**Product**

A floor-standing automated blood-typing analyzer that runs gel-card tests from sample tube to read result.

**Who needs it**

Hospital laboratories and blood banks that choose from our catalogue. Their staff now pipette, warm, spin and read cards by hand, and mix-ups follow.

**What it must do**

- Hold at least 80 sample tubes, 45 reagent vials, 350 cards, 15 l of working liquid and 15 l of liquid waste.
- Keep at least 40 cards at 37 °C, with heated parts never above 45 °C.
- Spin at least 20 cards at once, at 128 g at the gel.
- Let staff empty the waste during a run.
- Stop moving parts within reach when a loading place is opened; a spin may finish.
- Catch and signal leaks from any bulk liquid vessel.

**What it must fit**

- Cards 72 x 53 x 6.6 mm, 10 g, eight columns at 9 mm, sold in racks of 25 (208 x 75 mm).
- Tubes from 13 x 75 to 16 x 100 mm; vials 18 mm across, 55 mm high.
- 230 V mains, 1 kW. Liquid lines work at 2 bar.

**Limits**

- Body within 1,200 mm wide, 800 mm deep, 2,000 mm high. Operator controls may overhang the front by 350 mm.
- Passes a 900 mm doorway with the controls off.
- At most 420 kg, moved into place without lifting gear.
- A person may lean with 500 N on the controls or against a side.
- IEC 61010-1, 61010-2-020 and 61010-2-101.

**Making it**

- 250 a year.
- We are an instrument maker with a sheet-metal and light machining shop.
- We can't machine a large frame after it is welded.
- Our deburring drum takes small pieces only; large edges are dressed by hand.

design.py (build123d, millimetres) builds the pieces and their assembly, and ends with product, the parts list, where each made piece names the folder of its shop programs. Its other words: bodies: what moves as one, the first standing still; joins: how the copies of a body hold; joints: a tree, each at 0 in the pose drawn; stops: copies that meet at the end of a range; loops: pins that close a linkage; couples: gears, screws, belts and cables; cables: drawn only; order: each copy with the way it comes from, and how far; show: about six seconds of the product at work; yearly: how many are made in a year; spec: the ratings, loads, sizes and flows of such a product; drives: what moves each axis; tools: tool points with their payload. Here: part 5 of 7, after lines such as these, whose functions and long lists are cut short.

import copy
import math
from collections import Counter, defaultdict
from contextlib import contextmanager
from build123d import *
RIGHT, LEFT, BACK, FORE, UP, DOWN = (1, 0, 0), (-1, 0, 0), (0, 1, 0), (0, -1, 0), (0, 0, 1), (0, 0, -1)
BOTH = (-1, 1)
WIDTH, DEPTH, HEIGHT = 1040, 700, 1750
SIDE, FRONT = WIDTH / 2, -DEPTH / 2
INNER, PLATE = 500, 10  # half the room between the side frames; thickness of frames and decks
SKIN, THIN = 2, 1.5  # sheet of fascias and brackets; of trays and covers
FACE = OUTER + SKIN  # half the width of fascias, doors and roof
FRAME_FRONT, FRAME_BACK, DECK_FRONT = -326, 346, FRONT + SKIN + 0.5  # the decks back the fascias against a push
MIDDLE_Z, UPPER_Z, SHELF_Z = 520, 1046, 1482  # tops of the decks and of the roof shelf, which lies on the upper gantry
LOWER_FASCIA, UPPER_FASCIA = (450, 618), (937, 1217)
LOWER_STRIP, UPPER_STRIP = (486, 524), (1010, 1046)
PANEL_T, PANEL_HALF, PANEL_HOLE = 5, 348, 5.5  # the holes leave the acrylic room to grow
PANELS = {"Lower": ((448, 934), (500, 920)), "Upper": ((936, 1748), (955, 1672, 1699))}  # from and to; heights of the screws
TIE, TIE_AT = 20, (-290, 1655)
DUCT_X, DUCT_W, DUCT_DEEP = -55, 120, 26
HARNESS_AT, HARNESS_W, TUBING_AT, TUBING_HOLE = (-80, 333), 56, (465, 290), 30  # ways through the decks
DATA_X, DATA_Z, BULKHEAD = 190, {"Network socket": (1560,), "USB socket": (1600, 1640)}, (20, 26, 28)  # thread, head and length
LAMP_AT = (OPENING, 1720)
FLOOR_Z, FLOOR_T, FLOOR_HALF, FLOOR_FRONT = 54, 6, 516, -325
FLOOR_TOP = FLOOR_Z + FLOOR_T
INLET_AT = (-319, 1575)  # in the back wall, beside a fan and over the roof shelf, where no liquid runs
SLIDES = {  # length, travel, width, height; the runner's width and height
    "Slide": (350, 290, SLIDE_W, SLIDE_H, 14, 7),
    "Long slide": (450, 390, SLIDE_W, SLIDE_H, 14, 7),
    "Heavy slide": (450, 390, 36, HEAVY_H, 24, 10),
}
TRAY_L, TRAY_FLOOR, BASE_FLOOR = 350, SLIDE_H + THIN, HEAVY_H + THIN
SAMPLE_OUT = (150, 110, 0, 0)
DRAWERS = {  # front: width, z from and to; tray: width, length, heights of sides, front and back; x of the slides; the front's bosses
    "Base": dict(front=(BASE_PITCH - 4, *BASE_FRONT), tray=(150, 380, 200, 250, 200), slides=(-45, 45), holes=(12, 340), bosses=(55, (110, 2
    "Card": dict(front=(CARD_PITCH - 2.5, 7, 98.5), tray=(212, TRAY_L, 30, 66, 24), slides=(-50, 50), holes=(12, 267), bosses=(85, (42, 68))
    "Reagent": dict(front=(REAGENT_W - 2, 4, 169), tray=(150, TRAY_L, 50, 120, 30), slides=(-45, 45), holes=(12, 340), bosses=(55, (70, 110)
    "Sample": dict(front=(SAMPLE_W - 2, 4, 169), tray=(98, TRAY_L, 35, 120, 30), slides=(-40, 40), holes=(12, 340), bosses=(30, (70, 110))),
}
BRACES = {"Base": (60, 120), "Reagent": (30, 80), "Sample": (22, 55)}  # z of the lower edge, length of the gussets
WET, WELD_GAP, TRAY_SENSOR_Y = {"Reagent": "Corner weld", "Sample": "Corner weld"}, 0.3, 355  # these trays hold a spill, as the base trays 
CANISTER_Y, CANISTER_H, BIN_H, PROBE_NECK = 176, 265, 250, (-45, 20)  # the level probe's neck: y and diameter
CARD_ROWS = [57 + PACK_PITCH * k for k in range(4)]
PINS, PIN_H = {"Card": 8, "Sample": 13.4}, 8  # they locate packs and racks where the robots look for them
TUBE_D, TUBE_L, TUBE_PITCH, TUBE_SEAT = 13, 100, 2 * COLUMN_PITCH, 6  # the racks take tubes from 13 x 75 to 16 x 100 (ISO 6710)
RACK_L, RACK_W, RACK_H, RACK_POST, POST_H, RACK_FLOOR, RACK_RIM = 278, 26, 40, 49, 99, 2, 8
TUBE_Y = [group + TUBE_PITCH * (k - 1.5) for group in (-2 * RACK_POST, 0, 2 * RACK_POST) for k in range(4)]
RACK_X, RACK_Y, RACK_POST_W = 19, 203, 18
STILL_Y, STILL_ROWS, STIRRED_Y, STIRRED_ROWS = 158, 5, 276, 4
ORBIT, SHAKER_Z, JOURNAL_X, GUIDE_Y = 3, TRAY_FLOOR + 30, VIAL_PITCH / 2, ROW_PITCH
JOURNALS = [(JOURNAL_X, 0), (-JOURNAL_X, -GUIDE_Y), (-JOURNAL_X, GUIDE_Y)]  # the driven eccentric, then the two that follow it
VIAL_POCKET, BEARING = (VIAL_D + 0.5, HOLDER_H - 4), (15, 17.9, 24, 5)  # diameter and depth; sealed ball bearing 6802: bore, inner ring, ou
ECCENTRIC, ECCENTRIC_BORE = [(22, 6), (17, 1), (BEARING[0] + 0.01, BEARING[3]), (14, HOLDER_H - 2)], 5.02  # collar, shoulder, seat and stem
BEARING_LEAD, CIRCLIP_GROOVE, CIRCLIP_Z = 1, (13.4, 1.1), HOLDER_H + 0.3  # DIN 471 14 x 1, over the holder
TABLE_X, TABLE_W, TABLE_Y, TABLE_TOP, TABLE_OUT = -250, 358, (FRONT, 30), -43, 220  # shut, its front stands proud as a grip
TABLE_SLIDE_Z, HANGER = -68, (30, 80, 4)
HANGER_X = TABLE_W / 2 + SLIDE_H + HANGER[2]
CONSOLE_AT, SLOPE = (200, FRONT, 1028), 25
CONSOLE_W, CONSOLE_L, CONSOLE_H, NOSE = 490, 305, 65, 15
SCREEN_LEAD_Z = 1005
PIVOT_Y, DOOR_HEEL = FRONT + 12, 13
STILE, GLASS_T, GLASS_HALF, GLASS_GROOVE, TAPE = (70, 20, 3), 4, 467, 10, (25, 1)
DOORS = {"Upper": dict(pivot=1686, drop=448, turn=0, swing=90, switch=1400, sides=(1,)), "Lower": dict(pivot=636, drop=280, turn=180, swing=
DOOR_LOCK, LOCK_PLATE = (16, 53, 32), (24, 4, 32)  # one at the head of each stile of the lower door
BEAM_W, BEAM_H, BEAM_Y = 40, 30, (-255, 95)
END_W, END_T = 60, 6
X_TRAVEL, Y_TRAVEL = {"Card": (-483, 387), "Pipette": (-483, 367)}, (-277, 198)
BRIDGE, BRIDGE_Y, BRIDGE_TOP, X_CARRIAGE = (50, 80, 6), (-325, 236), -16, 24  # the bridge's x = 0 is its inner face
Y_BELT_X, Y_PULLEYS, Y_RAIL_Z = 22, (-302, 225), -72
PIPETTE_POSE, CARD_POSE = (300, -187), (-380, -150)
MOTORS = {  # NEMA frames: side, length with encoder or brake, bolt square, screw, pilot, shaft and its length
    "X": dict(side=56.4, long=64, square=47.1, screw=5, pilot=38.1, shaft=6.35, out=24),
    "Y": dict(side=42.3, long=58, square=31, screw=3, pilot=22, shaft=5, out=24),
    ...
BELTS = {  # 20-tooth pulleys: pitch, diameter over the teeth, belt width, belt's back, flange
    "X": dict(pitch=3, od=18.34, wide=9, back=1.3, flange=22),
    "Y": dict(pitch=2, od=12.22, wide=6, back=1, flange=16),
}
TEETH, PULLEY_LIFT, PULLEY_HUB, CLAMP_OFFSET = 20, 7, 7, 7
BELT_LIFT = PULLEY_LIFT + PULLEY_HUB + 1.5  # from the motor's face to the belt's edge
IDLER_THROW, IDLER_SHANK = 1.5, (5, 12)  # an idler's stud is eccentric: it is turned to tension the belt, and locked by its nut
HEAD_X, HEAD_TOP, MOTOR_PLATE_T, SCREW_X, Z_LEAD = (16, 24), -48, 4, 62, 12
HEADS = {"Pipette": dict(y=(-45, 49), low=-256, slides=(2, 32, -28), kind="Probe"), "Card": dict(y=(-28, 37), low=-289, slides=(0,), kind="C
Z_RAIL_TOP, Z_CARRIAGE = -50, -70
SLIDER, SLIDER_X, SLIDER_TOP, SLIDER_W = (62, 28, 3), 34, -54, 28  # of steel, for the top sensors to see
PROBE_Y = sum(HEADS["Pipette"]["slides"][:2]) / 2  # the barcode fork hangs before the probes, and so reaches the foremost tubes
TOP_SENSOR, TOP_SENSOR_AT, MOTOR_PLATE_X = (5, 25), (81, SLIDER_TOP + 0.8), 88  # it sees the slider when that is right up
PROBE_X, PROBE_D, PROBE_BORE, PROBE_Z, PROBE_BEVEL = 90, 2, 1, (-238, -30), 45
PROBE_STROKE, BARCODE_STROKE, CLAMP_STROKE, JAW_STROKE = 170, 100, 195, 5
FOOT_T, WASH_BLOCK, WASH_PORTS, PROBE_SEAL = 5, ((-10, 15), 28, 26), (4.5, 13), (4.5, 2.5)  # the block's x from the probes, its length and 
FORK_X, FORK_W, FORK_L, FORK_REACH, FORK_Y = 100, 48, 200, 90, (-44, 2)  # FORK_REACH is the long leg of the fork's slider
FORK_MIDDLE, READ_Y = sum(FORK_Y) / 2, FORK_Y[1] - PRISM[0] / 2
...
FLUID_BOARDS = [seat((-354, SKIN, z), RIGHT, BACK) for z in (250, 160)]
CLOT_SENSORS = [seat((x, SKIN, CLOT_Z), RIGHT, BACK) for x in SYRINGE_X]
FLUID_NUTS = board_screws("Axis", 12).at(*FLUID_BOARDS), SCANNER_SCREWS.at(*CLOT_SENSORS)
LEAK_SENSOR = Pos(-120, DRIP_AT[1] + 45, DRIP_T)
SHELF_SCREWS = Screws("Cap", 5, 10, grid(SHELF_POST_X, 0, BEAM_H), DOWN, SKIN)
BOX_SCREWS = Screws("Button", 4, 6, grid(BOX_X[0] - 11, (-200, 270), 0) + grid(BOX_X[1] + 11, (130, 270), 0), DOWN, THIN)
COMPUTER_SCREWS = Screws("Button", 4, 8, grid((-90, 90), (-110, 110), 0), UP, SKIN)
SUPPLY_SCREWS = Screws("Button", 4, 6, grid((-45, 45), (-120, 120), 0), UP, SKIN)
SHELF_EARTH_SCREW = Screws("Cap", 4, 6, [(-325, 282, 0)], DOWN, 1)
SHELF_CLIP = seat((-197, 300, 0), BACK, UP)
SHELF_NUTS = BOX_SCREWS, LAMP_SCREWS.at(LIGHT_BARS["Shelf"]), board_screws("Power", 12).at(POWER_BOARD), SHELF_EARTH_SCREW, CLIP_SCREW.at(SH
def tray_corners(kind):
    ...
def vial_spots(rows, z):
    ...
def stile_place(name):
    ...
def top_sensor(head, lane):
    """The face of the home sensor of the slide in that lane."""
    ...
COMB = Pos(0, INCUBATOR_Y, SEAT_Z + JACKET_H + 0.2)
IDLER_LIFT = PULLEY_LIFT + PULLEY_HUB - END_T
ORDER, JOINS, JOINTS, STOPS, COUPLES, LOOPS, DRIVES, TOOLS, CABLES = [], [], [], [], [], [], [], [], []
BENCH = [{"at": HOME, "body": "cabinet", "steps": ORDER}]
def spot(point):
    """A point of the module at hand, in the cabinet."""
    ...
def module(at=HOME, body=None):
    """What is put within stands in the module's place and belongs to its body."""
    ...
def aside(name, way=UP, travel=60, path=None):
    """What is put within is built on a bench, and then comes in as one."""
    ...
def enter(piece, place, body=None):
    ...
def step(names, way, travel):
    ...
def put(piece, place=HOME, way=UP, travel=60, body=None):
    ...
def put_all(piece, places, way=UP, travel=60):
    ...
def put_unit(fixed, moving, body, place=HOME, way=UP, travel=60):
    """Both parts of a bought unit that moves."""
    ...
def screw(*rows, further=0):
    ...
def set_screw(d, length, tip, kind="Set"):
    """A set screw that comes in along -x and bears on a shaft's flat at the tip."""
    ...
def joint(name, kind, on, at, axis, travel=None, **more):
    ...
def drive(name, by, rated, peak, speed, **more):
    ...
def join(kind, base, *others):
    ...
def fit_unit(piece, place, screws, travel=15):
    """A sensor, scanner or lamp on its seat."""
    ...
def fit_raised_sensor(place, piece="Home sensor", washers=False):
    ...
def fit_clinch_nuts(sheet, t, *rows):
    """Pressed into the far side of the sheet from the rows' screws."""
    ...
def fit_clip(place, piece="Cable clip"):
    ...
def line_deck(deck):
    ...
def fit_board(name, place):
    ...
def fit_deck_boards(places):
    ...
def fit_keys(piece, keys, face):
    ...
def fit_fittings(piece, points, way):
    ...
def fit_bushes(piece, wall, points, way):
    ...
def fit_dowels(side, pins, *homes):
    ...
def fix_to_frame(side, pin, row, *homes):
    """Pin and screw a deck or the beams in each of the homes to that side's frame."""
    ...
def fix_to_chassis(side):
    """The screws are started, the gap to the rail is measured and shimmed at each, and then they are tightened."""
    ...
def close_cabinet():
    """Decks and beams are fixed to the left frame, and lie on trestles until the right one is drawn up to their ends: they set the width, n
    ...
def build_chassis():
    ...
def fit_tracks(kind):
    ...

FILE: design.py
def build_fluids():
    with module(FLUID):
        with aside("fluid panel", UP, 450):
            fit_clinch_nuts(put("Fluid panel"), SKIN, *FLUID_NUTS)
            with module(MANIFOLD_AT):
                w, deep, h = MANIFOLD
                put("Manifold", way=BACK)
                screw(MANIFOLD_SCREWS)
                put_all("Valve", VALVES, BACK)
                screw(VALVE_SCREWS.at(*VALVES))
                fit_fittings("Tube fitting", grid(VALVE_X, deep / 2, -h / 2), DOWN)
                fit_fittings("Feed fitting", [(-w / 2, deep / 2, 4)], LEFT)
                fit_fittings("Pressure sensor", [(w / 2, deep / 2, 4)], RIGHT)
            for piece, place in zip(("Diaphragm pump", "Waste pump"), PUMPS):
                put(piece, place, BACK)
            for k, place in enumerate(SYRINGES, 1):
                with module(place):
                    name = f"syringe {k}"
                    drive(name, put_unit("Syringe pump", "Syringe plunger", name, way=BACK), 60, 60, 30)
                    joint(name, "slide", "cabinet", (0, 104, -20), UP, (0, SYRINGE_STROKE))
            put_all("Selector valve", SELECTORS, BACK)
            screw(UNIT_SCREWS.at(*PUMPS, *SYRINGES), SELECTOR_SCREWS.at(*SELECTORS))
            for place in CLOT_SENSORS:
                fit_unit("Clot sensor", place, SCANNER_SCREWS)
            for place in FLUID_BOARDS:
                fit_board("Axis", place)
        screw(FLUID_FOOT_SCREWS)
        tray = put("Drip tray", Pos(*DRIP_AT), BACK, 200)
        join("rests", "Chassis floor-1", tray)
        join("rests", tray, put("Leak sensor", LEAK_SENSOR, travel=30))


def build_centrifuge(k):
    """To clean it, the base drawers before it are taken off their slides; the bowl is undone with a key, lowered, and drawn out forward under the front rail."""
    name = f"centrifuge {k}"
    with aside(name, DOWN, 130):
        cover = put("Centrifuge cover", HOME if k == 1 else Pos(0, 0, COVER_T) * Rot(0, 180, 0))
        fit_bushes("Cable bush", cover, [(SPIN_LEAD[0] * (1 if k == 1 else -1), SPIN_LEAD[1], COVER_T)], UP)
        motor = put_unit("Centrifuge motor", "Centrifuge shaft", name, way=DOWN)
        screw(SPIN_MOTOR_SCREWS)
        with module(body=name):
            with aside(f"rotor {k}", DOWN, 60):
                put("Rotor hub", Pos(0, 0, HUB_TOP))
                rotor = put("Rotor", Pos(0, 0, ROTOR_TOP))
                screw(HUB_SCREWS)
                for n, turn in enumerate(STATION_TURNS, 1):
                    swing = f"holder {k}.{n}"
                    with module(turn * Pos(SPIN_RADIUS, 0, PIVOT_Z), swing):
                        STOPS.append({"joint": swing, "at": 90, "between": [put("Card holder"), rotor]})
                        joint(swing, "hinge", name, (0, 0, 0), FORE, (0, 90), holds_by="load")
                put("Rotor keeper", Pos(0, 0, ROTOR_TOP + SKIN))
                screw(KEEPER_SCREWS)
            put("Heavy washer", Pos(0, 0, HUB_END - END_WASHER[2]), DOWN, 15)
            screw(SHAFT_END_SCREW)
            set_screw(4, 8, (SPIN_SHAFT / 2 - 0.5, 0, HUB_SET_Z))
        bowl = put("Centrifuge bowl", way=DOWN, travel=130)
        fit_bushes("Drain plug", bowl, [(0, 0, -BOWL_DEEP)], DOWN)
        join("glue", bowl, put("Door magnet", BOWL_MAGNET, DOWN))  # faces the bowl's switch
        screw(BOWL_SCREWS)
        for z, way in ((COVER_T, UP), (0, DOWN)):
            put_all("Damping washer", [facing((x, y, z), way) for x, y in EARS], way, 15)
        put_all("Damper sleeve", [Pos(x, y, -DAMPER_T) for x, y in EARS], DOWN, 20)
    put_all("Large washer", [facing((x, y, -DAMPER_T), DOWN) for x, y in EARS], DOWN, 10)
    screw(EAR_SCREWS)
    JOINTS.insert(0, {"name": name, "type": "hinge", "on": "cabinet", "moves": name, "at": spot((0, 0, -SPIN_MOTOR[1])), "axis": list(UP)})
    drive(name, motor, 0.4, 1.2, 7200)


def build_shutter(k):
    name, turn = f"shutter {k}", Rot(0, 0, 180 if k == 1 else 0)
    with aside(name, UP, 40):
        magnet = put_unit("Shutter magnet", "Shutter shaft", name)
        with module(body=name):
            put("Shutter", turn, FORE, 70)
            screw(Screws("Tapping", 3.5, 13, [(0, 0, 2)], DOWN, 13))
    screw(SHUTTER_SCREWS)
    joint(name, "hinge", "cabinet", (0, SHUTTER_MAGNET[2] + 3, 0), BACK if k == 1 else FORE, (0, 90))
    drive(name, magnet, 0.02, 0.02, 600)


def build_reader():
    with aside("reader", DOWN, 100):
        fit_bushes("Cable bush", put("Reader housing"), [(READER_LEAD_X, READER_HALF, LENS_Z)], BACK)
        put("Card seat", Pos(0, 0, THIN - READER_DEEP), travel=100)
        put("Backlight", travel=100)
        put("Camera", travel=100)
        screw(SEAT_SCREWS, BACKLIGHT_SCREWS, CAMERA_SCREWS)
    screw(READER_SCREWS)


def build_chute():
    with aside("chute", DOWN, 190):
        join("weld", put("Chute"), put("Chute cheek", way=LEFT))  # spot welds
        put("Waste flap", Pos(0, *FLAP_AT), travel=150, body="waste flap")
        with module(FLAP_MOTOR):
            motor = put_unit("Flap motor", "Flap shaft", "waste flap", way=DOWN)
            screw(FLAP_MOTOR_SCREWS)
            with module(body="waste flap"):
                set_screw(3.5, 13, (MOTORS["Flap"]["shaft"] / 2 - 0.5, 0, CHUTE_HALF - FLAP_SET_X), "Tapping")
    screw(CHUTE_SCREWS)
    joint("waste flap", "hinge", "cabinet", (CHUTE_HALF, *FLAP_AT), LEFT, (0, FLAP_SWING))
    drive("waste flap", motor, 0.25, 0.4, 120, brake=True)  # its worm locks without power

def build_lift(k):
    name, spindle, comb = f"lift {k}", f"lift {k} screw", f"comb {k}"
    motor = put_unit("Lift motor", "Lift screw", spindle, LIFT_MOTOR, DOWN, 560)
    screw(LIFT_MOTOR_SCREWS.at(LIFT_MOTOR))
    with aside(f"column {k}", UP, 60):
        put("Lift column")
        put("Lift rail", LIFT_RAIL, FORE)
        screw(LIFT_RAIL_SCREWS)
        fit_raised_sensor(LIFT_SENSOR)
        put_all("Clip spacer", COLUMN_CLIP_SCREW.at(COLUMN_CLIP).places, BACK, 15)
        fit_unit("Lead clip", COLUMN_CLIP, COLUMN_CLIP_SCREW)
    screw(COLUMN_FOOT_SCREWS)
    with module(body=name), aside(f"incubator {k}", UP, 560):
        fit_bushes("Cable bush", put("Lift bracket"), [(0, INCUBATOR_Y + HEATER_LEAD_Y, BRACKET_Z)], DOWN)
        put("Lift carriage", LIFT_SEAT, BACK)
        screw(BRACKET_SCREWS.at(LIFT_SEAT))
        fit_clip(BRACKET_CLIP, "Lead clip")
        put("Sensor flag", way=BACK, travel=10)
        screw(FLAG_SCREWS)
        put("Incubator jacket", Pos(0, INCUBATOR_Y, SEAT_Z))
        put("Heater", Pos(0, INCUBATOR_Y, BLOCK_Z))
        put("Incubator block", Pos(0, INCUBATOR_Y, BLOCK_Z))
        screw(BLOCK_SCREWS)
        put_all("Magnet spacer", [Pos(0, 0, -MAGNET_LIFT) * Pos(p.position) for p in SOLENOID_SCREWS.places])
        magnet = put_unit("Clamp magnet", "Clamp plunger", comb)
        screw(SOLENOID_SCREWS)
        nut = put("Lift nut", LIFT_NUT)
        screw(LIFT_NUT_SCREWS.at(LIFT_NUT))
        with module(body=comb):
            put("Card comb", COMB)
            screw(COMB_SCREW)
    joint(name, "slide", "cabinet", (0, COLUMN_Y - 8, LIFT_CARRIAGE), UP, (0, LIFT_STROKE))
    joint(spindle, "hinge", "cabinet", LIFT_MOTOR.position, UP)
    joint(comb, "slide", name, PLUNGER_AT, LEFT, (0, COMB_STROKE))
    COUPLES.append({"follows": spindle, "drive": name, "ratio": -360 / LIFT_LEAD, "between": [motor[1], nut], "unit": True})
    drive(name, motor, 120, 300, 150, brake=True)  # 0.8 N m on a lead of 8 at an efficiency of 0.5
    drive(comb, magnet, 15, 15, 50)


def build_middle_deck():
    fit_dowels(-1, DECK_RESTS, MIDDLE)
    with module(MIDDLE), aside("middle deck", UP, 1400):
        fit_bushes("Deck bush", line_deck(put("Middle deck")), DECK_LEADS, DOWN)
        fit_tracks("Card")
        put("Deck rib", way=DOWN)
        screw(RIB_SCREWS)
        for k, place in enumerate(SHUTTERS, 1):
            with module(place):
                build_shutter(k)
        with module(READER):
            build_reader()
        with module(CHUTE):
            build_chute()
        for k, place in enumerate(CENTRIFUGES, 1):
            with module(place):
                build_centrifuge(k)
        for place in BOWL_SWITCHES:
            fit_raised_sensor(place, "Door switch")
        fit_deck_boards(MIDDLE_BOARDS)
        for k, place in enumerate(LIFTS, 1):
            with module(place):
                build_lift(k)
    fix_to_frame(-1, DECK_DOWEL, DECK_SCREWS, MIDDLE)


def belt_drive(size, name, on, motor_at, idler_at, screws, turn):
    """Motor, pulley and idler of the axis of that name. Gives the motor's, the pulley's and the belt's copies."""
    rotor, idler = f"{name} motor", f"{name} idler"
    with module(motor_at):
        motor = put_unit(f"{size} motor", f"{size} motor shaft", rotor, way=DOWN)
        screw(screws)
        with module(body=rotor):
            pulley = put(f"{size} pulley", Pos(0, 0, PULLEY_LIFT), travel=22)
            set_screw(3, 5, (MOTORS[size]["shaft"] / 2 - 0.5, 0, PULLEY_LIFT + PULLEY_HUB / 2))
        joint(rotor, "hinge", on, (0, 0, 0), UP)
    with module(idler_at):
        wheel = put_unit(f"{size} idler stud", f"{size} idler", idler, travel=IDLER_SHANK[1] + 2)[1]
        put("Nut M5", SHANK * facing((0, 0, -END_T), DOWN), DOWN, 8)
        joint(idler, "hinge", on, (0, 0, IDLER_LIFT), UP)
    middle = (motor_at.position + idler_at.position) / 2
    belt = put(f"{size} belt", Pos(middle.X, middle.Y, motor_at.position.Z - BELT_LIFT) * Rot(0, 0, turn), None)
    COUPLES.append({"follows": idler, "drive": rotor, "between": [wheel, pulley], "belt": belt})
    return motor, pulley, belt


def card_head_over(x, y):
    return {"card X": x - CARD_LINE - CARD_POSE[0], "card Y": y - CARD_POSE[1]}


def probes_over(x, y):
    return {"pipette X": x - PROBE_X - PIPETTE_POSE[0], "pipette Y": y - PROBE_Y - PIPETTE_POSE[1]}


def fork_over(x, y):
    return probes_over(x + PROBE_X - FORK_X, y + PROBE_Y - READ_Y)


def build_slide(head, name, y, stroke, slider_piece, over):
    """One upright slide of a head: rail, lead screw stepper, carriage, slider and nut. It goes right down only over an opening."""
    kind, on, spindle = HEADS[head]["kind"], BENCH[-1]["body"], f"{name} screw"
    with module(Pos(0, y, 0)):
        put(f"{kind} rail", Z_RAIL, RIGHT, 20)
        screw(rail_screws(kind, 8).at(Z_RAIL))
        motor = put_unit(f"{kind} motor", f"{kind} screw", spindle, Z_MOTOR, UP, 240)
        screw(Z_MOTOR_SCREWS.at(Z_MOTOR))
        with module(Pos(0, -y, 0) * Pos(*top_sensor(head, y)[:2], 0)):
            put("Top sensor", Pos(0, 0, TOP_SENSOR_AT[1]), travel=30)
            put("Sensor nut", Pos(0, 0, MOTOR_PLATE_TOP), travel=30)
            put("Sensor nut", facing((0, 0, HEAD_TOP), DOWN), DOWN, 10)
        with module(body=name):
            put(f"{kind} carriage", Z_SEAT, DOWN, 240)
            put(slider_piece, way=DOWN, travel=240)
            if head == "Card":
                put("Clamp arm", way=DOWN, travel=240)
            washer, row, wall = ("Shim", CLAMP_ARM_SCREWS, SLIDER[2] + ARM_T) if head == "Card" else ("Washer M3", SLIDER_SCREWS, SLIDER[2])
            put_all(washer, [p * Pos(0, 0, wall) for p in row.at(Z_SEAT).places], RIGHT, 5)
            screw(row.at(Z_SEAT))
            nut = put(f"{kind} nut", Z_NUT, DOWN, 240)
            screw(Z_NUT_SCREWS.at(Z_NUT))
        joint(name, "slide", on, (HEAD_X[1] + 5, 0, Z_CARRIAGE), DOWN, (0, stroke), after=over)
        joint(spindle, "hinge", on, Z_MOTOR.position, DOWN)
    COUPLES.append({"follows": spindle, "drive": name, "ratio": -360 / Z_LEAD, "between": [motor[1], nut], "unit": True})
    drive(name, motor, 12, 25, 300)  # 0.08 N m on a lead of 12; the drag of the preloaded nut and the motor's detent hold the slide without power


def build_pipette_head():
    first, second, third = HEADS["Pipette"]["slides"]
    for name, y, piece in (("probe 1", first, "Front slider"), ("probe 2", second, "Slider")):
        build_slide("Pipette", name, y, PROBE_STROKE, piece, probes_over(LIFT_X[2], LIFT_Y + INCUBATOR_Y))
    build_slide("Pipette", "barcode carrier", third, BARCODE_STROKE, "Barcode slider", fork_over(LIFT_X[2], LIFT_Y + INCUBATOR_Y))
    with module(Pos(0, third, 0), "barcode carrier"):
        for k, (side, leg) in enumerate(FORK_LEGS.items(), 1):
            with module(leg):
                with aside(f"fork leg {k}", DOWN, 30):
                    fork = put("Fork leg")
                    fit_clinch_nuts(fork, SKIN, TUBE_READER_SCREWS.at(FORK_READERS[side]))
                    fit_unit("Tube reader", FORK_READERS[side], TUBE_READER_SCREWS)
                    join("glue", fork, put("Fork prism", FORK_READERS[side], LEFT))
                screw(FORK_SCREWS[side])
    with aside("wash station", DOWN, 40):
        put("Head foot", Pos(0, 0, FOOT_Z))
        with module(WASH):
            fit_bushes("Probe seal", put("Wash block"), grid(0, about(0, TUBE_PITCH), WASH_BLOCK[2]), UP)
            screw(WASH_SCREWS)
            fit_fittings("Tube fitting", grid(WASH_BLOCK[0][1], about(0, TUBE_PITCH), WASH_PORTS), RIGHT)
    screw(FOOT_SCREWS)
    fit_unit("Level sensor", LEVEL_SENSOR, SCANNER_SCREWS)
    for name, y in zip(("probe 1", "probe 2"), about(PROBE_Y, TUBE_PITCH)):
        with module(Pos(PROBE_X, y, 0), name):
            fitting = put("Probe fitting", Pos(0, 0, SLIDER_TOP), travel=10)
            probe = put("Probe", Pos(0, 0, PROBE_Z[0]), DOWN, 240)
            join("crimp", fitting, probe)  # the fitting's ferrule squeezes the tube, and lets go when a probe is changed
            TOOLS.append({"on": probe, "at": spot((0, 0, PROBE_Z[0])), "payload_kg": 0.001})
    put("Head cover", way=FORE, travel=70)
    screw(HEAD_COVER_SCREWS)


def build_card_head():
    fit_unit("Barcode reader", CARD_SCANNER, SCANNER_SCREWS)
    join("glue", "Card head plate-1", put("Mirror", Pos(HEAD_X[1], CARD_SCANNER.position.Y, HEADS["Card"]["low"] + 6) * Rot(0, 0, 180), RIGHT))  # turns the beam onto the card's label
    build_slide("Card", "card clamp", 0, CLAMP_STROKE, "Slider", {**card_head_over(SPIN_X[0], WINDOW_Y), "shutter 1": 90})
    put_all("Board spacer", CLAMP_STOP_SCREW.places, RIGHT, 10)  # keeps the carriage on its rail
    screw(CLAMP_STOP_SCREW)
    with module(body="card clamp"):
        with aside("gripper", DOWN, 90):
            jaws = [enter("Gripper jaw", place, name) for place, name in zip(JAWS, ("jaw 1", "jaw 2"))]
            gripper, pinion, *_ = step([enter("Gripper", GRIPPER_AT), enter("Gripper pinion", GRIPPER_AT, "gripper pinion"), *jaws], UP, 30)
            joint("gripper pinion", "hinge", "card clamp", GRIPPER_AT.position + (0, 0, 8), UP)
            for place, name in zip(JAWS, ("jaw 1", "jaw 2")):
                with module(place, name):
                    put("Finger", way=DOWN, travel=20)
                    screw(FINGER_SCREWS)
                    joint(name, "slide", "card clamp", (0, 14, 2), FORE, (0, JAW_STROKE))
        screw(GRIPPER_SCREWS.at(GRIPPER_AT))
    pitch = math.pi * PINION_D / 360
    COUPLES.append({"follows": "gripper pinion", "drive": "jaw 1", "ratio": 1 / pitch, "between": [pinion, jaws[0]], "unit": True})
    COUPLES.append({"follows": "jaw 2", "drive": "gripper pinion", "ratio": pitch, "between": [jaws[1], pinion], "unit": True})
    drive("jaw 1", [gripper, pinion], 5, 5, 25)
    TOOLS.append({"on": gripper, "at": spot((CARD_LINE, 0, FINGERTIP)), "payload_kg": 0.01})


def build_gantry(head, place, pose, build_head):
    bridge, carriage = f"{head.lower()} X", f"{head.lower()} Y"
    fit_dowels(-1, BEAM_RESTS, *[place * beam for beam in BEAMS])
    with module(place), aside(f"{head.lower()} gantry", UP, 1000):
        put_all("Cross beam", BEAMS)
        put("Chain trough", way=FORE)
        screw(TROUGH_SCREWS.at(BEAMS[1]))
        put_all("Board spacer", [p * Pos(0, 0, THIN) for p in X_ANCHOR_SCREWS.places], FORE, 10)
        put("Chain end", X_CHAIN_ENDS[0], FORE, 20)
        screw(X_ANCHOR_SCREWS)
        put("Motor end plate")
        put("Idler end plate")
        screw(END_SCREWS.at(*BEAMS))
        fit_unit("Home sensor", X_SENSOR, SENSOR_SCREWS)
        put_all("X rail", [beam * X_RAIL for beam in BEAMS], DOWN)
        screw(X_RAIL_SCREWS.at(*BEAMS))
        joint(bridge, "slide", "cabinet", (pose[0] + X_CARRIAGE, BEAM_Y[0], -8), RIGHT, [end - pose[0] for end in X_TRAVEL[head]])
        with module(Pos(pose[0], 0, 0) * HUNG, bridge):
            put_all("X carriage", X_CARRIAGES, RIGHT, 1000)
            with aside(f"{head.lower()} bridge", path=[[0, -15, 0], [0, 0, -90]]):
                put("Bridge")
                put_all("Riser", X_CARRIAGES, travel=20)
                put("Chain post", CHAIN_POST_AT)
                put("Chain end", X_CHAIN_ENDS[1], BACK, 20)
                screw(CHAIN_POST_SCREWS.at(CHAIN_POST_AT), X_CHAIN_SCREWS)
                put("Belt post")
                screw(POST_SCREWS)
                x_clamp = put("X belt clamp", X_CLAMP)
                screw(X_CLAMP_SCREWS.at(X_CLAMP))
                fit_unit("Home sensor", Y_SENSOR, SENSOR_SCREWS)
            screw(X_CARRIAGE_SCREWS.at(*X_CARRIAGES))
            joint(carriage, "slide", bridge, (8, pose[1], Y_RAIL_Z), BACK, [end - pose[1] for end in Y_TRAVEL])
            y_motor, y_pulley, y_belt = belt_drive("Y", carriage, bridge, Y_MOTOR, Y_IDLER, Y_MOTOR_SCREWS, 90)
            put("Y rail", Y_RAIL, RIGHT)
            screw(Y_RAIL_SCREWS)
            with module(Pos(0, pose[1], 0), carriage):
                put("Y carriage", Y_CARRIAGE, BACK, 420)
                with aside(f"{head.lower()} head", DOWN, 80):
                    put(f"{head} head plate")
                    put(f"{head} motor plate")
                    y_clamp = put("Y belt clamp", Y_CLAMP)
                    screw(MOTOR_PLATE_SCREWS, Y_CLAMP_SCREWS.at(Y_CLAMP))
                screw(Y_CARRIAGE_SCREWS.at(Y_CARRIAGE))
                fit_unit("Laser sensor", LASERS[head], SCANNER_SCREWS)
                build_head()
                with module(BOARD_PLATES[head]):
                    put("Board plate", way=BACK, travel=15)
                    screw(BOARD_PLATE_SCREWS)
                    fit_board("Axis", HEAD_BOARD)
                with aside(f"{head.lower()} chain carrier", LEFT, 30):
                    put("Chain carrier", CARRIERS[head])
                    fit_unit("Chain end", Y_CHAIN_ENDS[head], Y_CHAIN_SCREWS)
                screw(CARRIER_SCREWS.at(CARRIERS[head]))
            with module(Y_TROUGHS[head]):
                put_all("Board spacer", Y_TROUGH_SCREWS.places, LEFT, 10)
                with aside(f"{head.lower()} Y trough", LEFT, 30):
                    fit_clinch_nuts(put("Y trough"), THIN, Y_CHAIN_SCREWS.at(Y_ANCHORS[head]))
                    fit_unit("Chain end", Y_ANCHORS[head], Y_CHAIN_SCREWS)
                screw(Y_TROUGH_SCREWS)
        for piece, buffer in zip(("Rail buffer", "Long rail buffer" if head == "Pipette" else "Rail buffer"), BUFFERS):
            put_all(piece, [beam * buffer for beam in BEAMS], DOWN, 20)
        screw(BUFFER_SCREW.at(*BUFFERS).at(*BEAMS))
        x_motor, x_pulley, x_belt = belt_drive("X", bridge, "cabinet", X_MOTOR, X_IDLER, X_MOTOR_SCREWS, 0)
    fix_to_frame(-1, BEAM_DOWEL, BEAM_SCREWS, *[place * beam for beam in BEAMS])
    for name, size, pulley, clamp, belt, sense in ((bridge, "X", x_pulley, x_clamp, x_belt, 1), (carriage, "Y", y_pulley, y_clamp, y_belt, -1)):
        COUPLES.append({"follows": f"{name} motor", "drive": name, "ratio": sense * 360 / (TEETH * BELTS[size]["pitch"]), "between": [pulley, clamp], "belt": belt})
    drive(bridge, x_motor, 60, 125, 600)  # 1.2 N m at 60 mm a turn
    drive(carriage, y_motor, 40, 85, 500)  # 0.55 N m at 40 mm a turn


def build_dilution_well():
    w, basin = WELL[0], put("Well basin", Pos(*BASIN_AT))
    join("rests", basin, put("Leak sensor", Pos(*BASIN_AT) * Pos(*BASIN_SENSOR, BASIN_T)))
    with module(WELL_PLACE):
        put_all("Well mount", [p * Pos(0, 0, -WELL_LEG) for p in WELL_SCREWS.places], travel=20)
        with aside("dilution well"):
            put("Dilution well")
            motor = put_unit("Vibration motor", "Vibration mass", "dilution shaker", way=DOWN)
            screw(VIBRATOR_SCREWS)
            fit_fittings("Tube fitting", grid(-w / 2, about(0, TUBE_PITCH), WELL_PORTS[0]), LEFT)
            fit_fittings("Drain valve", grid(w / 2, about(0, TUBE_PITCH), WELL_PORTS[1]), RIGHT)
        screw(WELL_SCREWS)
        joint("dilution shaker", "hinge", "cabinet", (0, 0, -20), UP)
    drive("dilution shaker", motor, 0.01, 0.01, 12000)


def build_upper_deck():
    with module(UPPER):
        fit_dowels(-1, DECK_RESTS, HOME)
        with aside("upper deck", UP, 800):
            join("glue", line_deck(put("Upper deck")), *put_all("Lift kerb", LIFTS, travel=20))
            fit_tracks("Reagent")
            fit_tracks("Sample")
            with module(TABLE):
                for side, piece, slide in zip(BOTH, ("Left table hanger", "Right table hanger"), TABLE_SLIDES):
                    put(piece, Pos(side * HANGER_X, 0, -PLATE), DOWN)
                screw(HANGER_SCREWS.both_sides())
                put_all("Slide track", TABLE_SLIDES, DOWN)
                put("Table guard", way=DOWN, travel=80)
                screw(TABLE_TRACK_SCREWS.at(*TABLE_SLIDES))
            fit_unit("Light bar", LIGHT_BARS["Upper deck"], LAMP_SCREWS)
            fit_deck_boards(UPPER_BOARDS)
            build_dilution_well()
        fix_to_frame(-1, DECK_DOWEL, DECK_SCREWS, HOME)
        join("press", "Upper deck-1", *put_all("Lead screw bush", LIFTS, travel=20))
    screw(COLUMN_HEAD_SCREWS.at(*LIFTS).at(MIDDLE))


def build_shelf():
    with module(SHELF):
        with aside("roof shelf", UP, 400):
            shelf = put("Shelf")
            fit_clinch_nuts(shelf, SKIN, *SHELF_NUTS)
            join("glue", shelf, put("Shelf edge trim", way=BACK, travel=40))
            fit_unit("Light bar", LIGHT_BARS["Shelf"], LAMP_SCREWS)
            put("Power supply", Pos(*SUPPLY_AT))
            screw(SUPPLY_SCREWS.at(Pos(*SUPPLY_AT)))
            put("Earth tag", SHELF_EARTH_SCREW.places[0], travel=10)
            screw(SHELF_EARTH_SCREW)
            fit_clip(SHELF_CLIP)
            fit_board("Power", POWER_BOARD)
            put("Computer", Pos(*COMPUTER_AT))
            screw(COMPUTER_SCREWS.at(Pos(*COMPUTER_AT)))
        screw(SHELF_SCREWS.at(*BEAMS).at(GANTRIES[1]).within(SHELF))
        put("Electronics cover", travel=220)
        screw(BOX_SCREWS)
    put("Tie bar", Pos(0, *TIE_AT), travel=120)
    screw(TIE_SCREWS.both_sides())


def build_fascias():
    for name, span, strip, keys in (("Lower", LOWER_FASCIA, LOWER_STRIP, LOWER_KEYS), ("Upper", UPPER_FASCIA, UPPER_STRIP, UPPER_KEYS)):
        with aside(f"{name.lower()} fascia", FORE, 80):
            face = put(f"{name} fascia", Pos(0, FRONT, span[0]))
            join("glue", face, put(f"{name} key strip", Pos(0, FRONT, strip[0]), FORE))  # transfer tape
            fit_keys("Drawer key", keys, FRONT - THIN)
            if name == "Upper":
                fit_keys("Power key", POWER_KEYS[:1], FRONT)
                fit_keys("Drawer key", POWER_KEYS[1:], FRONT)
                fit_bushes("Cable bush", face, [(CONSOLE_AT[0], FRONT, SCREEN_LEAD_Z)], FORE)
        screw(FASCIA_SCREWS[name].both_sides())


def build_console():
    with aside("console", path=[[0, 0, -11], [0, -150, 0]]):
        put_all("Console bracket", ARM_BRACKETS)
        for side, leaf in zip(BOTH, ("Left console leaf", "Right console leaf")):
            barrel = enter("Console hinge barrel", TILT * Rot(0, 90 - 90 * side, 0) * Pos(TILT_X, 0, 0))
            hinge = step([barrel, enter(leaf, CONSOLE * Pos(side * TILT_X, 0, 0) * TILT_LEAF, "console")], (side, 0, 0), 35)
        screw(TILT_SCREWS)
        with module(CONSOLE, "console"):
            arms = [put("Console arm", place, (side, 0, 0), 20) for side, place in zip(BOTH, ARMS)]
            screw(TILT_LEAF_SCREWS.both_sides())
            put("Console shell", way=FORE, travel=330)
            join("glue", *step([enter("Touchscreen", HOME), enter("Touchscreen glass", HOME)], UP, 60))
            put_all("Screen spacer", VESA_SCREWS.places, DOWN)
            with aside("console bottom", DOWN, 80):
                put("Console bottom")
                put("Console nose", Pos(0, -CONSOLE_L, 0), FORE)
                screw(NOSE_SCREWS)
            screw(CONSOLE_SCREWS.at(*ARMS), VESA_SCREWS)
    screw(ARM_SCREWS.at(*ARM_BRACKETS), further=100)  # from under the card gantry's beams
    joint("console", "hinge", "cabinet", (TILT * Pos(TILT_X - 10, 0, 0)).position, LEFT, (0, SLOPE), holds_by=hinge)
    STOPS.append({"joint": "console", "at": 0, "between": [arms[0], "Upper deck-1"]})


def fill_rack(place, tubes):
    with module(place):
        rack = put("Sample rack", travel=110)
        if tubes:
            join("rests", rack, *put_all("Sample tube", [Pos(0, y, RACK_FLOOR) for y in TUBE_Y[:tubes]], travel=50))
    return rack

def fit_shaker(k, drawer):
    crank, stirred, lift, races = f"shaker {k}", f"stirred holder {k}", ECCENTRIC_Z - SHAKER.position.Z, []

    def fit_eccentric(place, body):
        with module(place, body), aside(f"{body} eccentric", UP, 30):
            eccentric = put("Eccentric")
            inner, outer = put_unit("Bearing inner ring", "Bearing outer ring", stirred, Pos(0, 0, BEARING_Z), travel=30)
        join("press", eccentric, inner)
        races.append(outer)

    with aside(f"shaker {k}"):
        fit_clinch_nuts(put("Shaker saddle", Pos(0, STIRRED_Y, TRAY_FLOOR)), SKIN, SADDLE_SCREWS)
        with module(SHAKER):
            motor = put_unit("Shaker motor", "Shaker shaft", crank, way=DOWN)
            screw(SHAKER_SCREWS)
            fit_eccentric(Pos(ORBIT, 0, lift), crank)
            with module(body=crank):
                set_screw(3, 8, (MOTORS["Shaker"]["shaft"] / 2 - 0.5, 0, lift + ECCENTRIC[0][1] / 2))
            joint(crank, "hinge", drawer, (0, 0, 0), UP)
        for n, (x, y) in enumerate(JOURNALS[1:], 1):
            with module(Pos(x - ORBIT, STIRRED_Y + y, SHAKER_Z)):
                idler = f"shaker {k} idler {n}"
                put("Guide pin")
                put("Nut M4", facing((0, 0, -SKIN), DOWN), DOWN, 10)  # tightened once the holder has put the pin in its place
                fit_eccentric(Pos(ORBIT, 0, ECCENTRIC_Z - SHAKER_Z), idler)
                joint(idler, "hinge", drawer, (0, 0, 10), UP)
                LOOPS.append({"between": [stirred, idler], "at": spot((ORBIT, 0, STIRRED_Z - SHAKER_Z + BEARING[3] / 2)), "axis": list(UP)})
        with module(Pos(0, STIRRED_Y, STIRRED_Z), stirred):
            holder = put("Stirred holder")
            join("press", holder, *races)
            joint(stirred, "hinge", crank, (JOURNAL_X, 0, BEARING[3] / 2), UP)
            for (x, y), body in zip(JOURNALS, (crank, f"{crank} idler 1", f"{crank} idler 2")):
                put("Circlip", Pos(x, y, CIRCLIP_Z + 0.05), travel=6, body=body)
    screw(SADDLE_SCREWS)
    still = put("Still holder", Pos(0, STILL_Y, TRAY_FLOOR))
    screw(STILL_SCREWS)
    join("rests", still, *put_all("Reagent vial", [Pos(0, STILL_Y, TRAY_FLOOR) * Pos(p) for p in vial_spots(STILL_ROWS, 4)[5:10]]))
    with module(Pos(0, STIRRED_Y, STIRRED_Z), stirred):
        join("rests", holder, *put_all("Reagent vial", [Pos(p) for p in vial_spots(STIRRED_ROWS, 4)[:4]]))
    drive(crank, motor, 0.07, 0.14, 1200)


def build_drawer(kind, k, out):
    name, (length, travel, *_) = f"{kind.lower()} drawer {k}", SLIDES[slide_of(kind)]
    joint(name, "slide", "cabinet", (DRAWERS[kind]["slides"][0], TRAY_L - 40, 8), FORE, (-out, travel - out))
    with module(Pos(0, -out, 0), name), aside(name, FORE, length + 70):
        tray = put(f"{kind} tray")
        if kind == "Base":
            across = DRAWERS[kind]["tray"][0] - THIN
            join("weld", tray, *[put("Base tray side", Pos((side * across - THIN) / 2, 0, 0), (side, 0, 0)) for side in BOTH])  # TIG, tight all round
        if kind in WET:
            for place in tray_corners(kind):
                with module(place):
                    join("weld", tray, put(WET[kind], way=Vector(-1, -1, 0).normalized(), travel=10))
        if kind in BRACES:
            join("weld", tray, put(f"{kind} brace", travel=260))  # spot welds, two in each gusset
        if kind in PINS:
            put_all(f"{kind} locating pin", pin_places(kind), travel=10)
            screw(PIN_SCREW.at(*pin_places(kind)))
        put_all(f"{slide_of(kind)} runner", slides(kind), DOWN)
        screw(tray_screws(kind))
        put(f"{kind} front", way=FORE)
        screw(front_screws(kind))
        if kind == "Base":
            vessel = put("Waste bin" if k == 3 else "Canister", Pos(0, CANISTER_Y, BASE_FLOOR), travel=280)
            join("rests", tray, vessel)
            if k != 3:
                join("press", vessel, put("Level probe", Pos(0, CANISTER_Y + PROBE_NECK[0], BASE_FLOOR + CANISTER_H), travel=260))
                join("glue", tray, put("Leak sensor", Pos(0, TRAY_SENSOR_Y, BASE_FLOOR), travel=210))
        elif kind == "Card":
            join("rests", tray, *put_all("Card pack", [Pos(0, y, TRAY_FLOOR) for y in CARD_ROWS], travel=80))
        elif kind == "Sample":
            join("rests", tray, *[fill_rack(Pos(s * RACK_X, RACK_Y, TRAY_FLOOR), 4 if k < 3 else 0) for s in BOTH])
        else:
            fit_shaker(k, name)


def build_table():
    with module(UPPER * TABLE):
        joint("table", "slide", "cabinet", (TABLE_W / 2 + 4, 0, TABLE_SLIDE_Z), FORE, (-TABLE_OUT, SLIDES["Slide"][1] - TABLE_OUT))
        with module(Pos(0, -TABLE_OUT, 0), "table"):
            with aside("table", FORE, 200):
                put("Table")
                put_all("Slide runner", TABLE_SLIDES, DOWN)
                put("Table front", Pos(0, TABLE_Y[0], TABLE_TOP), FORE)
                screw(TABLE_RUNNER_SCREWS.at(*TABLE_SLIDES), TABLE_FRONT_SCREWS)
            with module(Pos(0, TABLE_Y[0] + 50, TABLE_TOP), "waiting rack"):
                fill_rack(Rot(0, 0, 90), len(TUBE_Y))
                joint("waiting rack", "slide", "table", (0, 0, 0), LEFT, (0, 430), loose=True)


def build_door(name):
    door, body = DOORS[name], f"{name.lower()} door"
    with module(PIVOTS[name]):
        with aside(body, FORE, 120):
            with module(body=body):
                inside = FRONT - PIVOT_Y + STILE[2]
                pane = put(f"{name} window", Pos(0, inside + TAPE[1], 0))
                tapes = put_all(f"{name} glazing tape", [Pos(s * (GLASS_HALF - TAPE[0] / 2), inside, 0) for s in BOTH[::-1]], FORE)
                stiles = put_all(f"{name} stile", [stile_place(name), Pos(-2 * FACE, 0, 0) * stile_place(name) * Rot(0, 180, 0)], FORE)
                rail = put("Door handle" if name == "Upper" else "Door rail", Pos(0, FRONT - PIVOT_Y, -door["drop"]), DOWN)
                join("glue", pane, *tapes, rail)  # the rail's groove is filled with silicone, which isn't drawn
                for tape, bar in zip(tapes, stiles):
                    join("glue", bar, tape)
                stile_on = dict(zip(BOTH if door["turn"] else BOTH[::-1], stiles))
                for side in door["sides"]:
                    join("glue", stile_on[side], put("Door magnet", PIVOTS[name].inverse() * on_side(side, (INNER, FRONT + STILE[2], door["switch"])), BACK))  # faces a door switch
                if name == "Lower":
                    for side, lock in zip(BOTH, DOOR_LOCKS):
                        join("glue", stile_on[side], put("Door lock plate", PIVOTS[name].inverse() * lock, BACK))
                    with module(Pos(0, FRONT - PIVOT_Y, -door["drop"]) * PULL_AT):
                        put("Door pull", way=FORE)
                        screw(PULL_SCREWS)
            for side, leaf in zip(BOTH, ("Left hinge leaf", "Right hinge leaf")):
                hinge = step([enter("Hinge barrel", Rot(0, 90 - 90 * side, 0) * HINGE), enter(leaf, Pos(side * INNER, 0, 0), body)], BACK, 40)
            with module(body=body):
                screw(LEAF_SCREWS.both_sides())
        screw(HINGE_SCREWS.both_sides())
        joint(body, "hinge", "cabinet", (INNER - 10, 0, 0), LEFT, (0, door["swing"]), holds_by=hinge, **({"after": {"console": SLOPE}} if name == "Lower" else {}))


def build_covers():
    with aside("back wall", BACK, 100):
        put("Back wall", BACK_WALL)
        fit_clinch_nuts(put("Cable duct", Pos(DUCT_X, FRAME_BACK, UPPER_Z), FORE), THIN, DUCT_SCREWS)
        put_all("Fan", FANS, FORE)
        screw(DUCT_SCREWS, FAN_SCREWS.at(*FANS))
        for piece, row in DATA_Z.items():
            put_all(piece, [seat(p, RIGHT, BACK) for p in grid(DATA_X, FRAME_BACK + THIN, row)], BACK, 35)
            put_all("Socket nut", [facing(p, FORE) for p in grid(DATA_X, FRAME_BACK, row)], FORE, 35)
        inlet = Pos(INLET_AT[0], FRAME_BACK, INLET_AT[1])
        join("press", put("Mains inlet", inlet, FORE), put("Inlet boot", inlet, FORE))
        screw(INLET_SCREWS, BOND_SCREW)
        put("Earth tag", BOND, FORE, 10)
        put("Nut M4", BOND * Pos(0, 0, 1), FORE, 10)
    put("Base back", Pos(0, FRAME_BACK, FLOOR_TOP), BACK, 100)
    screw(BACK_SCREWS.both_sides(), BASE_BACK_SCREWS.both_sides())
    with aside("roof", UP, 80):
        put("Roof", Pos(0, 0, HEIGHT))
        fit_keys("Status lamp", [LAMP_AT], FRONT)
    screw(ROOF_SCREWS.both_sides())
    for side, cover in zip(BOTH, ("Left base cover", "Right base cover")):
        put(cover, Pos(side * SIDE, 0, FLOOR_Z), (side, 0, 0))
        for name, ((low, _), _) in PANELS.items():
            row = PANEL_SCREWS[name].both_sides()
            put_all("Panel spacer", [p for p in row.places if p.position.X * side > 0], (side, 0, 0))
            put(f"{name} side panel", Pos(side * (SIDE - PANEL_T / 2) - PANEL_T / 2, 0, low), (side, 0, 0))
    screw(SIDE_COVER_SCREWS.both_sides(), SIDE_COVER_REAR_SCREWS.both_sides(), *[row.both_sides() for row in PANEL_SCREWS.values()])


build_chassis()
build_fluids()
put("Side frame", FRAMES[0], LEFT, 40)
fix_to_chassis(-1)
build_middle_deck()
build_gantry("Card", GANTRIES[0], CARD_POSE, build_card_head)
build_upper_deck()
build_gantry("Pipette", GANTRIES[1], PIPETTE_POSE, build_pipette_head)
close_cabinet()
build_shelf()
for switch in DOOR_SWITCHES:
    fit_unit("Door switch", switch, SENSOR_SCREWS)
for lock_place in DOOR_LOCKS:
    with module(lock_place):
        put("Door lock", way=FORE, travel=60)
        screw(DOOR_LOCK_SCREWS, further=DOOR_LOCK[0] - DOOR_LOCK_SCREWS.grip)
build_fascias()
build_door("Lower")
build_console()
build_door("Upper")
for drawer_kind, deck_place in zip(DRAWERS, (FLOOR, MIDDLE, UPPER, UPPER)):
    for number, bay in enumerate(BAYS[drawer_kind], 1):
        with module(deck_place * bay):
            build_drawer(drawer_kind, number, SAMPLE_OUT[number - 1] if drawer_kind == "Sample" else 0)
build_table()
build_covers()


# ---------------------------------------------------------------- cables and tubes

# Rails
#   230 V, 10 A fuse: from the filtered inlet with its switch, by the mains lead, to the supply. Chassis, back wall and roof shelf each have an earth lead with its own screw.
#   24 V, 42 A: from the supply to the power board, which fuses it and splits it in four.
#   24 V logic, 5 A: always on; to the computer, the screen, both fans, the status lamp, and the relays' coils.
#   24 V standby, 10 A: always on; by each trunk to the sensors, the regulator, and outputs 2 to 7 of each axis board. A stop leaves the heaters on, and every lock can still be opened.
#   24 V drives, 20 A: behind two relays in series, whose coils run through the stop key, the three door switches and both bowls' switches. It feeds trunks 0 (fluids) and 5 (centrifuges).
#   24 V robots: from the drives, behind two more relays in series. Each coil has its own loop through one safety contact of all ten drawer locks, so an open drawer
#       makes both robots and the lifts dead whatever the software does, and a spin runs on. It feeds trunks 1 to 4. Each trunk has a fuse of 10 A.
#       The computer closes the first relay of a pair, charges the boards through 22 ohms, and closes the second. By the watch lead it sees a contact that fails to open, and then won't start.
#   5 V, 1 A: made on each axis board for its controller, encoders and readers.
# Each trunk carries the standby rail, a switched rail and the RS-485 bus. An axis board has 4 stepper drivers of 2.5 A peak, 8 outputs of 1 A, 8 inputs and 4 analogue inputs.
# Its drivers and its outputs 0 and 1 are on the switched rail; those two outputs are named first.
#   Upper fluid board: syringe pumps 1 and 2 (0.8 A); outputs: the wash pump, five manifold valves, the syringes' valve heads; analogue: the pressure sensor, two clot sensors.
#   Lower fluid board, on its bus socket: outputs: the waste pump (0.85 A), three selector valves; inputs: waste drawer sensor, five leak sensors; analogue: four level probes.
#   Left middle board: lifts 1 and 2 (2 A); outputs: their brakes, heaters (0.8 A) and clamp magnets, two drawer locks; inputs: their home sensors, the locks' signal contacts,
#       the four lower keys; analogue: the heaters' sensors.
#   Right middle board: the same for lifts 3 and 4, with the three upper keys.
#   Centrifuges 1 and 2 (3 A) have their own drivers and encoders, on trunk 5.
#   Centre middle board: card X (2 A), card Y (1.7 A) and the waste flap (0.7 A) with their encoders; outputs: both shutters, both door locks, the reader's backlight;
#       inputs: X and Y home, the flap's index, the door locks' contacts. The card head hangs on its bus socket. The camera has a USB lead to the computer.
#   Left upper board: shakers 1 and 2 (1 A) with their encoders; outputs 2 and 3: two drawer locks; inputs: the locks' signal contacts, the shakers' index.
#   Right upper board, on its bus socket: pipette X and Y with their encoders; outputs: vibration motor, two drain valves, four drawer locks, light bars;
#       inputs: X and Y home, the locks' signal contacts, the well basin's leak sensor.
#   Pipette head board, by the X and Y drag chains: probes 1 and 2 and the barcode carrier (1 A) with their encoders; inputs: three top sensors, two tube readers;
#       analogue: the laser, and both channels of the level sensor, which has a lead to each probe.
#   Card head board, by its X and Y drag chains: clamp slide (1 A) with its encoder; output: gripper; inputs: top sensor, barcode reader; analogue: laser.
#   Computer: a network lead and two USB leads to the sockets in the back wall, for the laboratory's system and a printer.
# A brake, a drawer lock or a door lock holds, and a shutter or a drain valve is shut, when the output is off.
# A shutter is lifted, and the lower door or a card drawer unlocked, only while the centrifuges stand; these start only with that door and all four card drawers shut.
# A drawer is released once both robots have stopped. Without power the upper door opens, and the lower one by a hex key through the cabinet's sides; behind them each drawer lock's hand lever can be reached.
# Leads that share a way are one branched harness; a motor's encoder or brake, a lock's signal contact and a heater's sensor share its lead
# Liquid: wash or rinse canister, selector 1, wash pump, manifold; its valves feed the wash block, each cup, both syringes, and a way back to the pump that sets the pressure.
#   Each syringe reaches its probe through a clot sensor.
# Waste: each bore of the wash block by its own tube, or either cup by its own valve, selector 2, waste pump, selector 3, whichever waste canister has room.
# The pipettor's chains also carry the five tubes of its probes and wash block; its lines fill 55% of the X chain and 44% of the Y chain.
# Tubes that share a port meet in a tee, the drawers' hoses and leads are coiled, and a drag chain's links are drawn as one cable

TRUNK, LEAD, WIRE = 7, 4, 2.5
TUBING, EARTH, LINKS = "#e6e6dc plastic", "#7ab52e plastic", "black plastic"
REAR = FRAME_BACK - 8  # where leads run along the back wall
PLUG = BOARD_LIFT + BOARD_T + 6  # height of the boards' sockets
SPIN_TEE, LOOP_TEE = 100, 26  # where the centrifuges' trunk and the drawers' safety loop branch, over a deck


def cable(d, *way, finish="black rubber"):
    """A cable through those corners of the module at hand, rounded to three diameters. A body's name starts its stretch; between two stretches it hangs free."""
    stretches, through = [] if isinstance(way[0], str) else [(BENCH[-1]["body"], [])], []
    for item in way:
        stretches.append((item, [])) if isinstance(item, str) else stretches[-1][1].append(Vector(spot(item)))
    for body, corners in stretches:
        runs = [(b - a).normalized() for a, b in zip(corners, corners[1:])]
        room = [(b - a).length * (0.9 if k in (0, len(runs) - 1) else 0.48) for k, (a, b) in enumerate(zip(corners, corners[1:]))]
        points = [(corners[0], runs[0])]
        for k, corner in enumerate(corners[1:-1]):
            back = min(max(3.2 * d * math.tan(math.radians(runs[k].get_angle(runs[k + 1]) / 2)), d), room[k], room[k + 1])
            points += [(corner - runs[k] * back, runs[k]), (corner + runs[k + 1] * back, runs[k + 1])]
        through += [[body, [round(v, 1) for v in point], [round(v, 3) for v in run]] for point, run in [*points, (corners[-1], runs[-1])]]
    CABLES.append({"d": d, "finish": finish, "through": through})


def plug(board, socket, rise=22):
    """The last two corners of a cable that comes straight down into a board's socket."""
    return [(board * Pos(*SOCKETS[socket], PLUG + z)).position for z in (rise, 0)]


def lane(k):
    """One of ten places in the harness's way through the decks."""
    return HARNESS_AT[0] + 10.5 * (k % 5 - 2), HARNESS_AT[1] + (6 if k < 5 else -5)


def through_clip(clip, d, by=0):
    """The middle of a lead in its clip, or a point that far along it."""
    return (clip * Pos(0, by, d / 2 + CLIP_T)).position
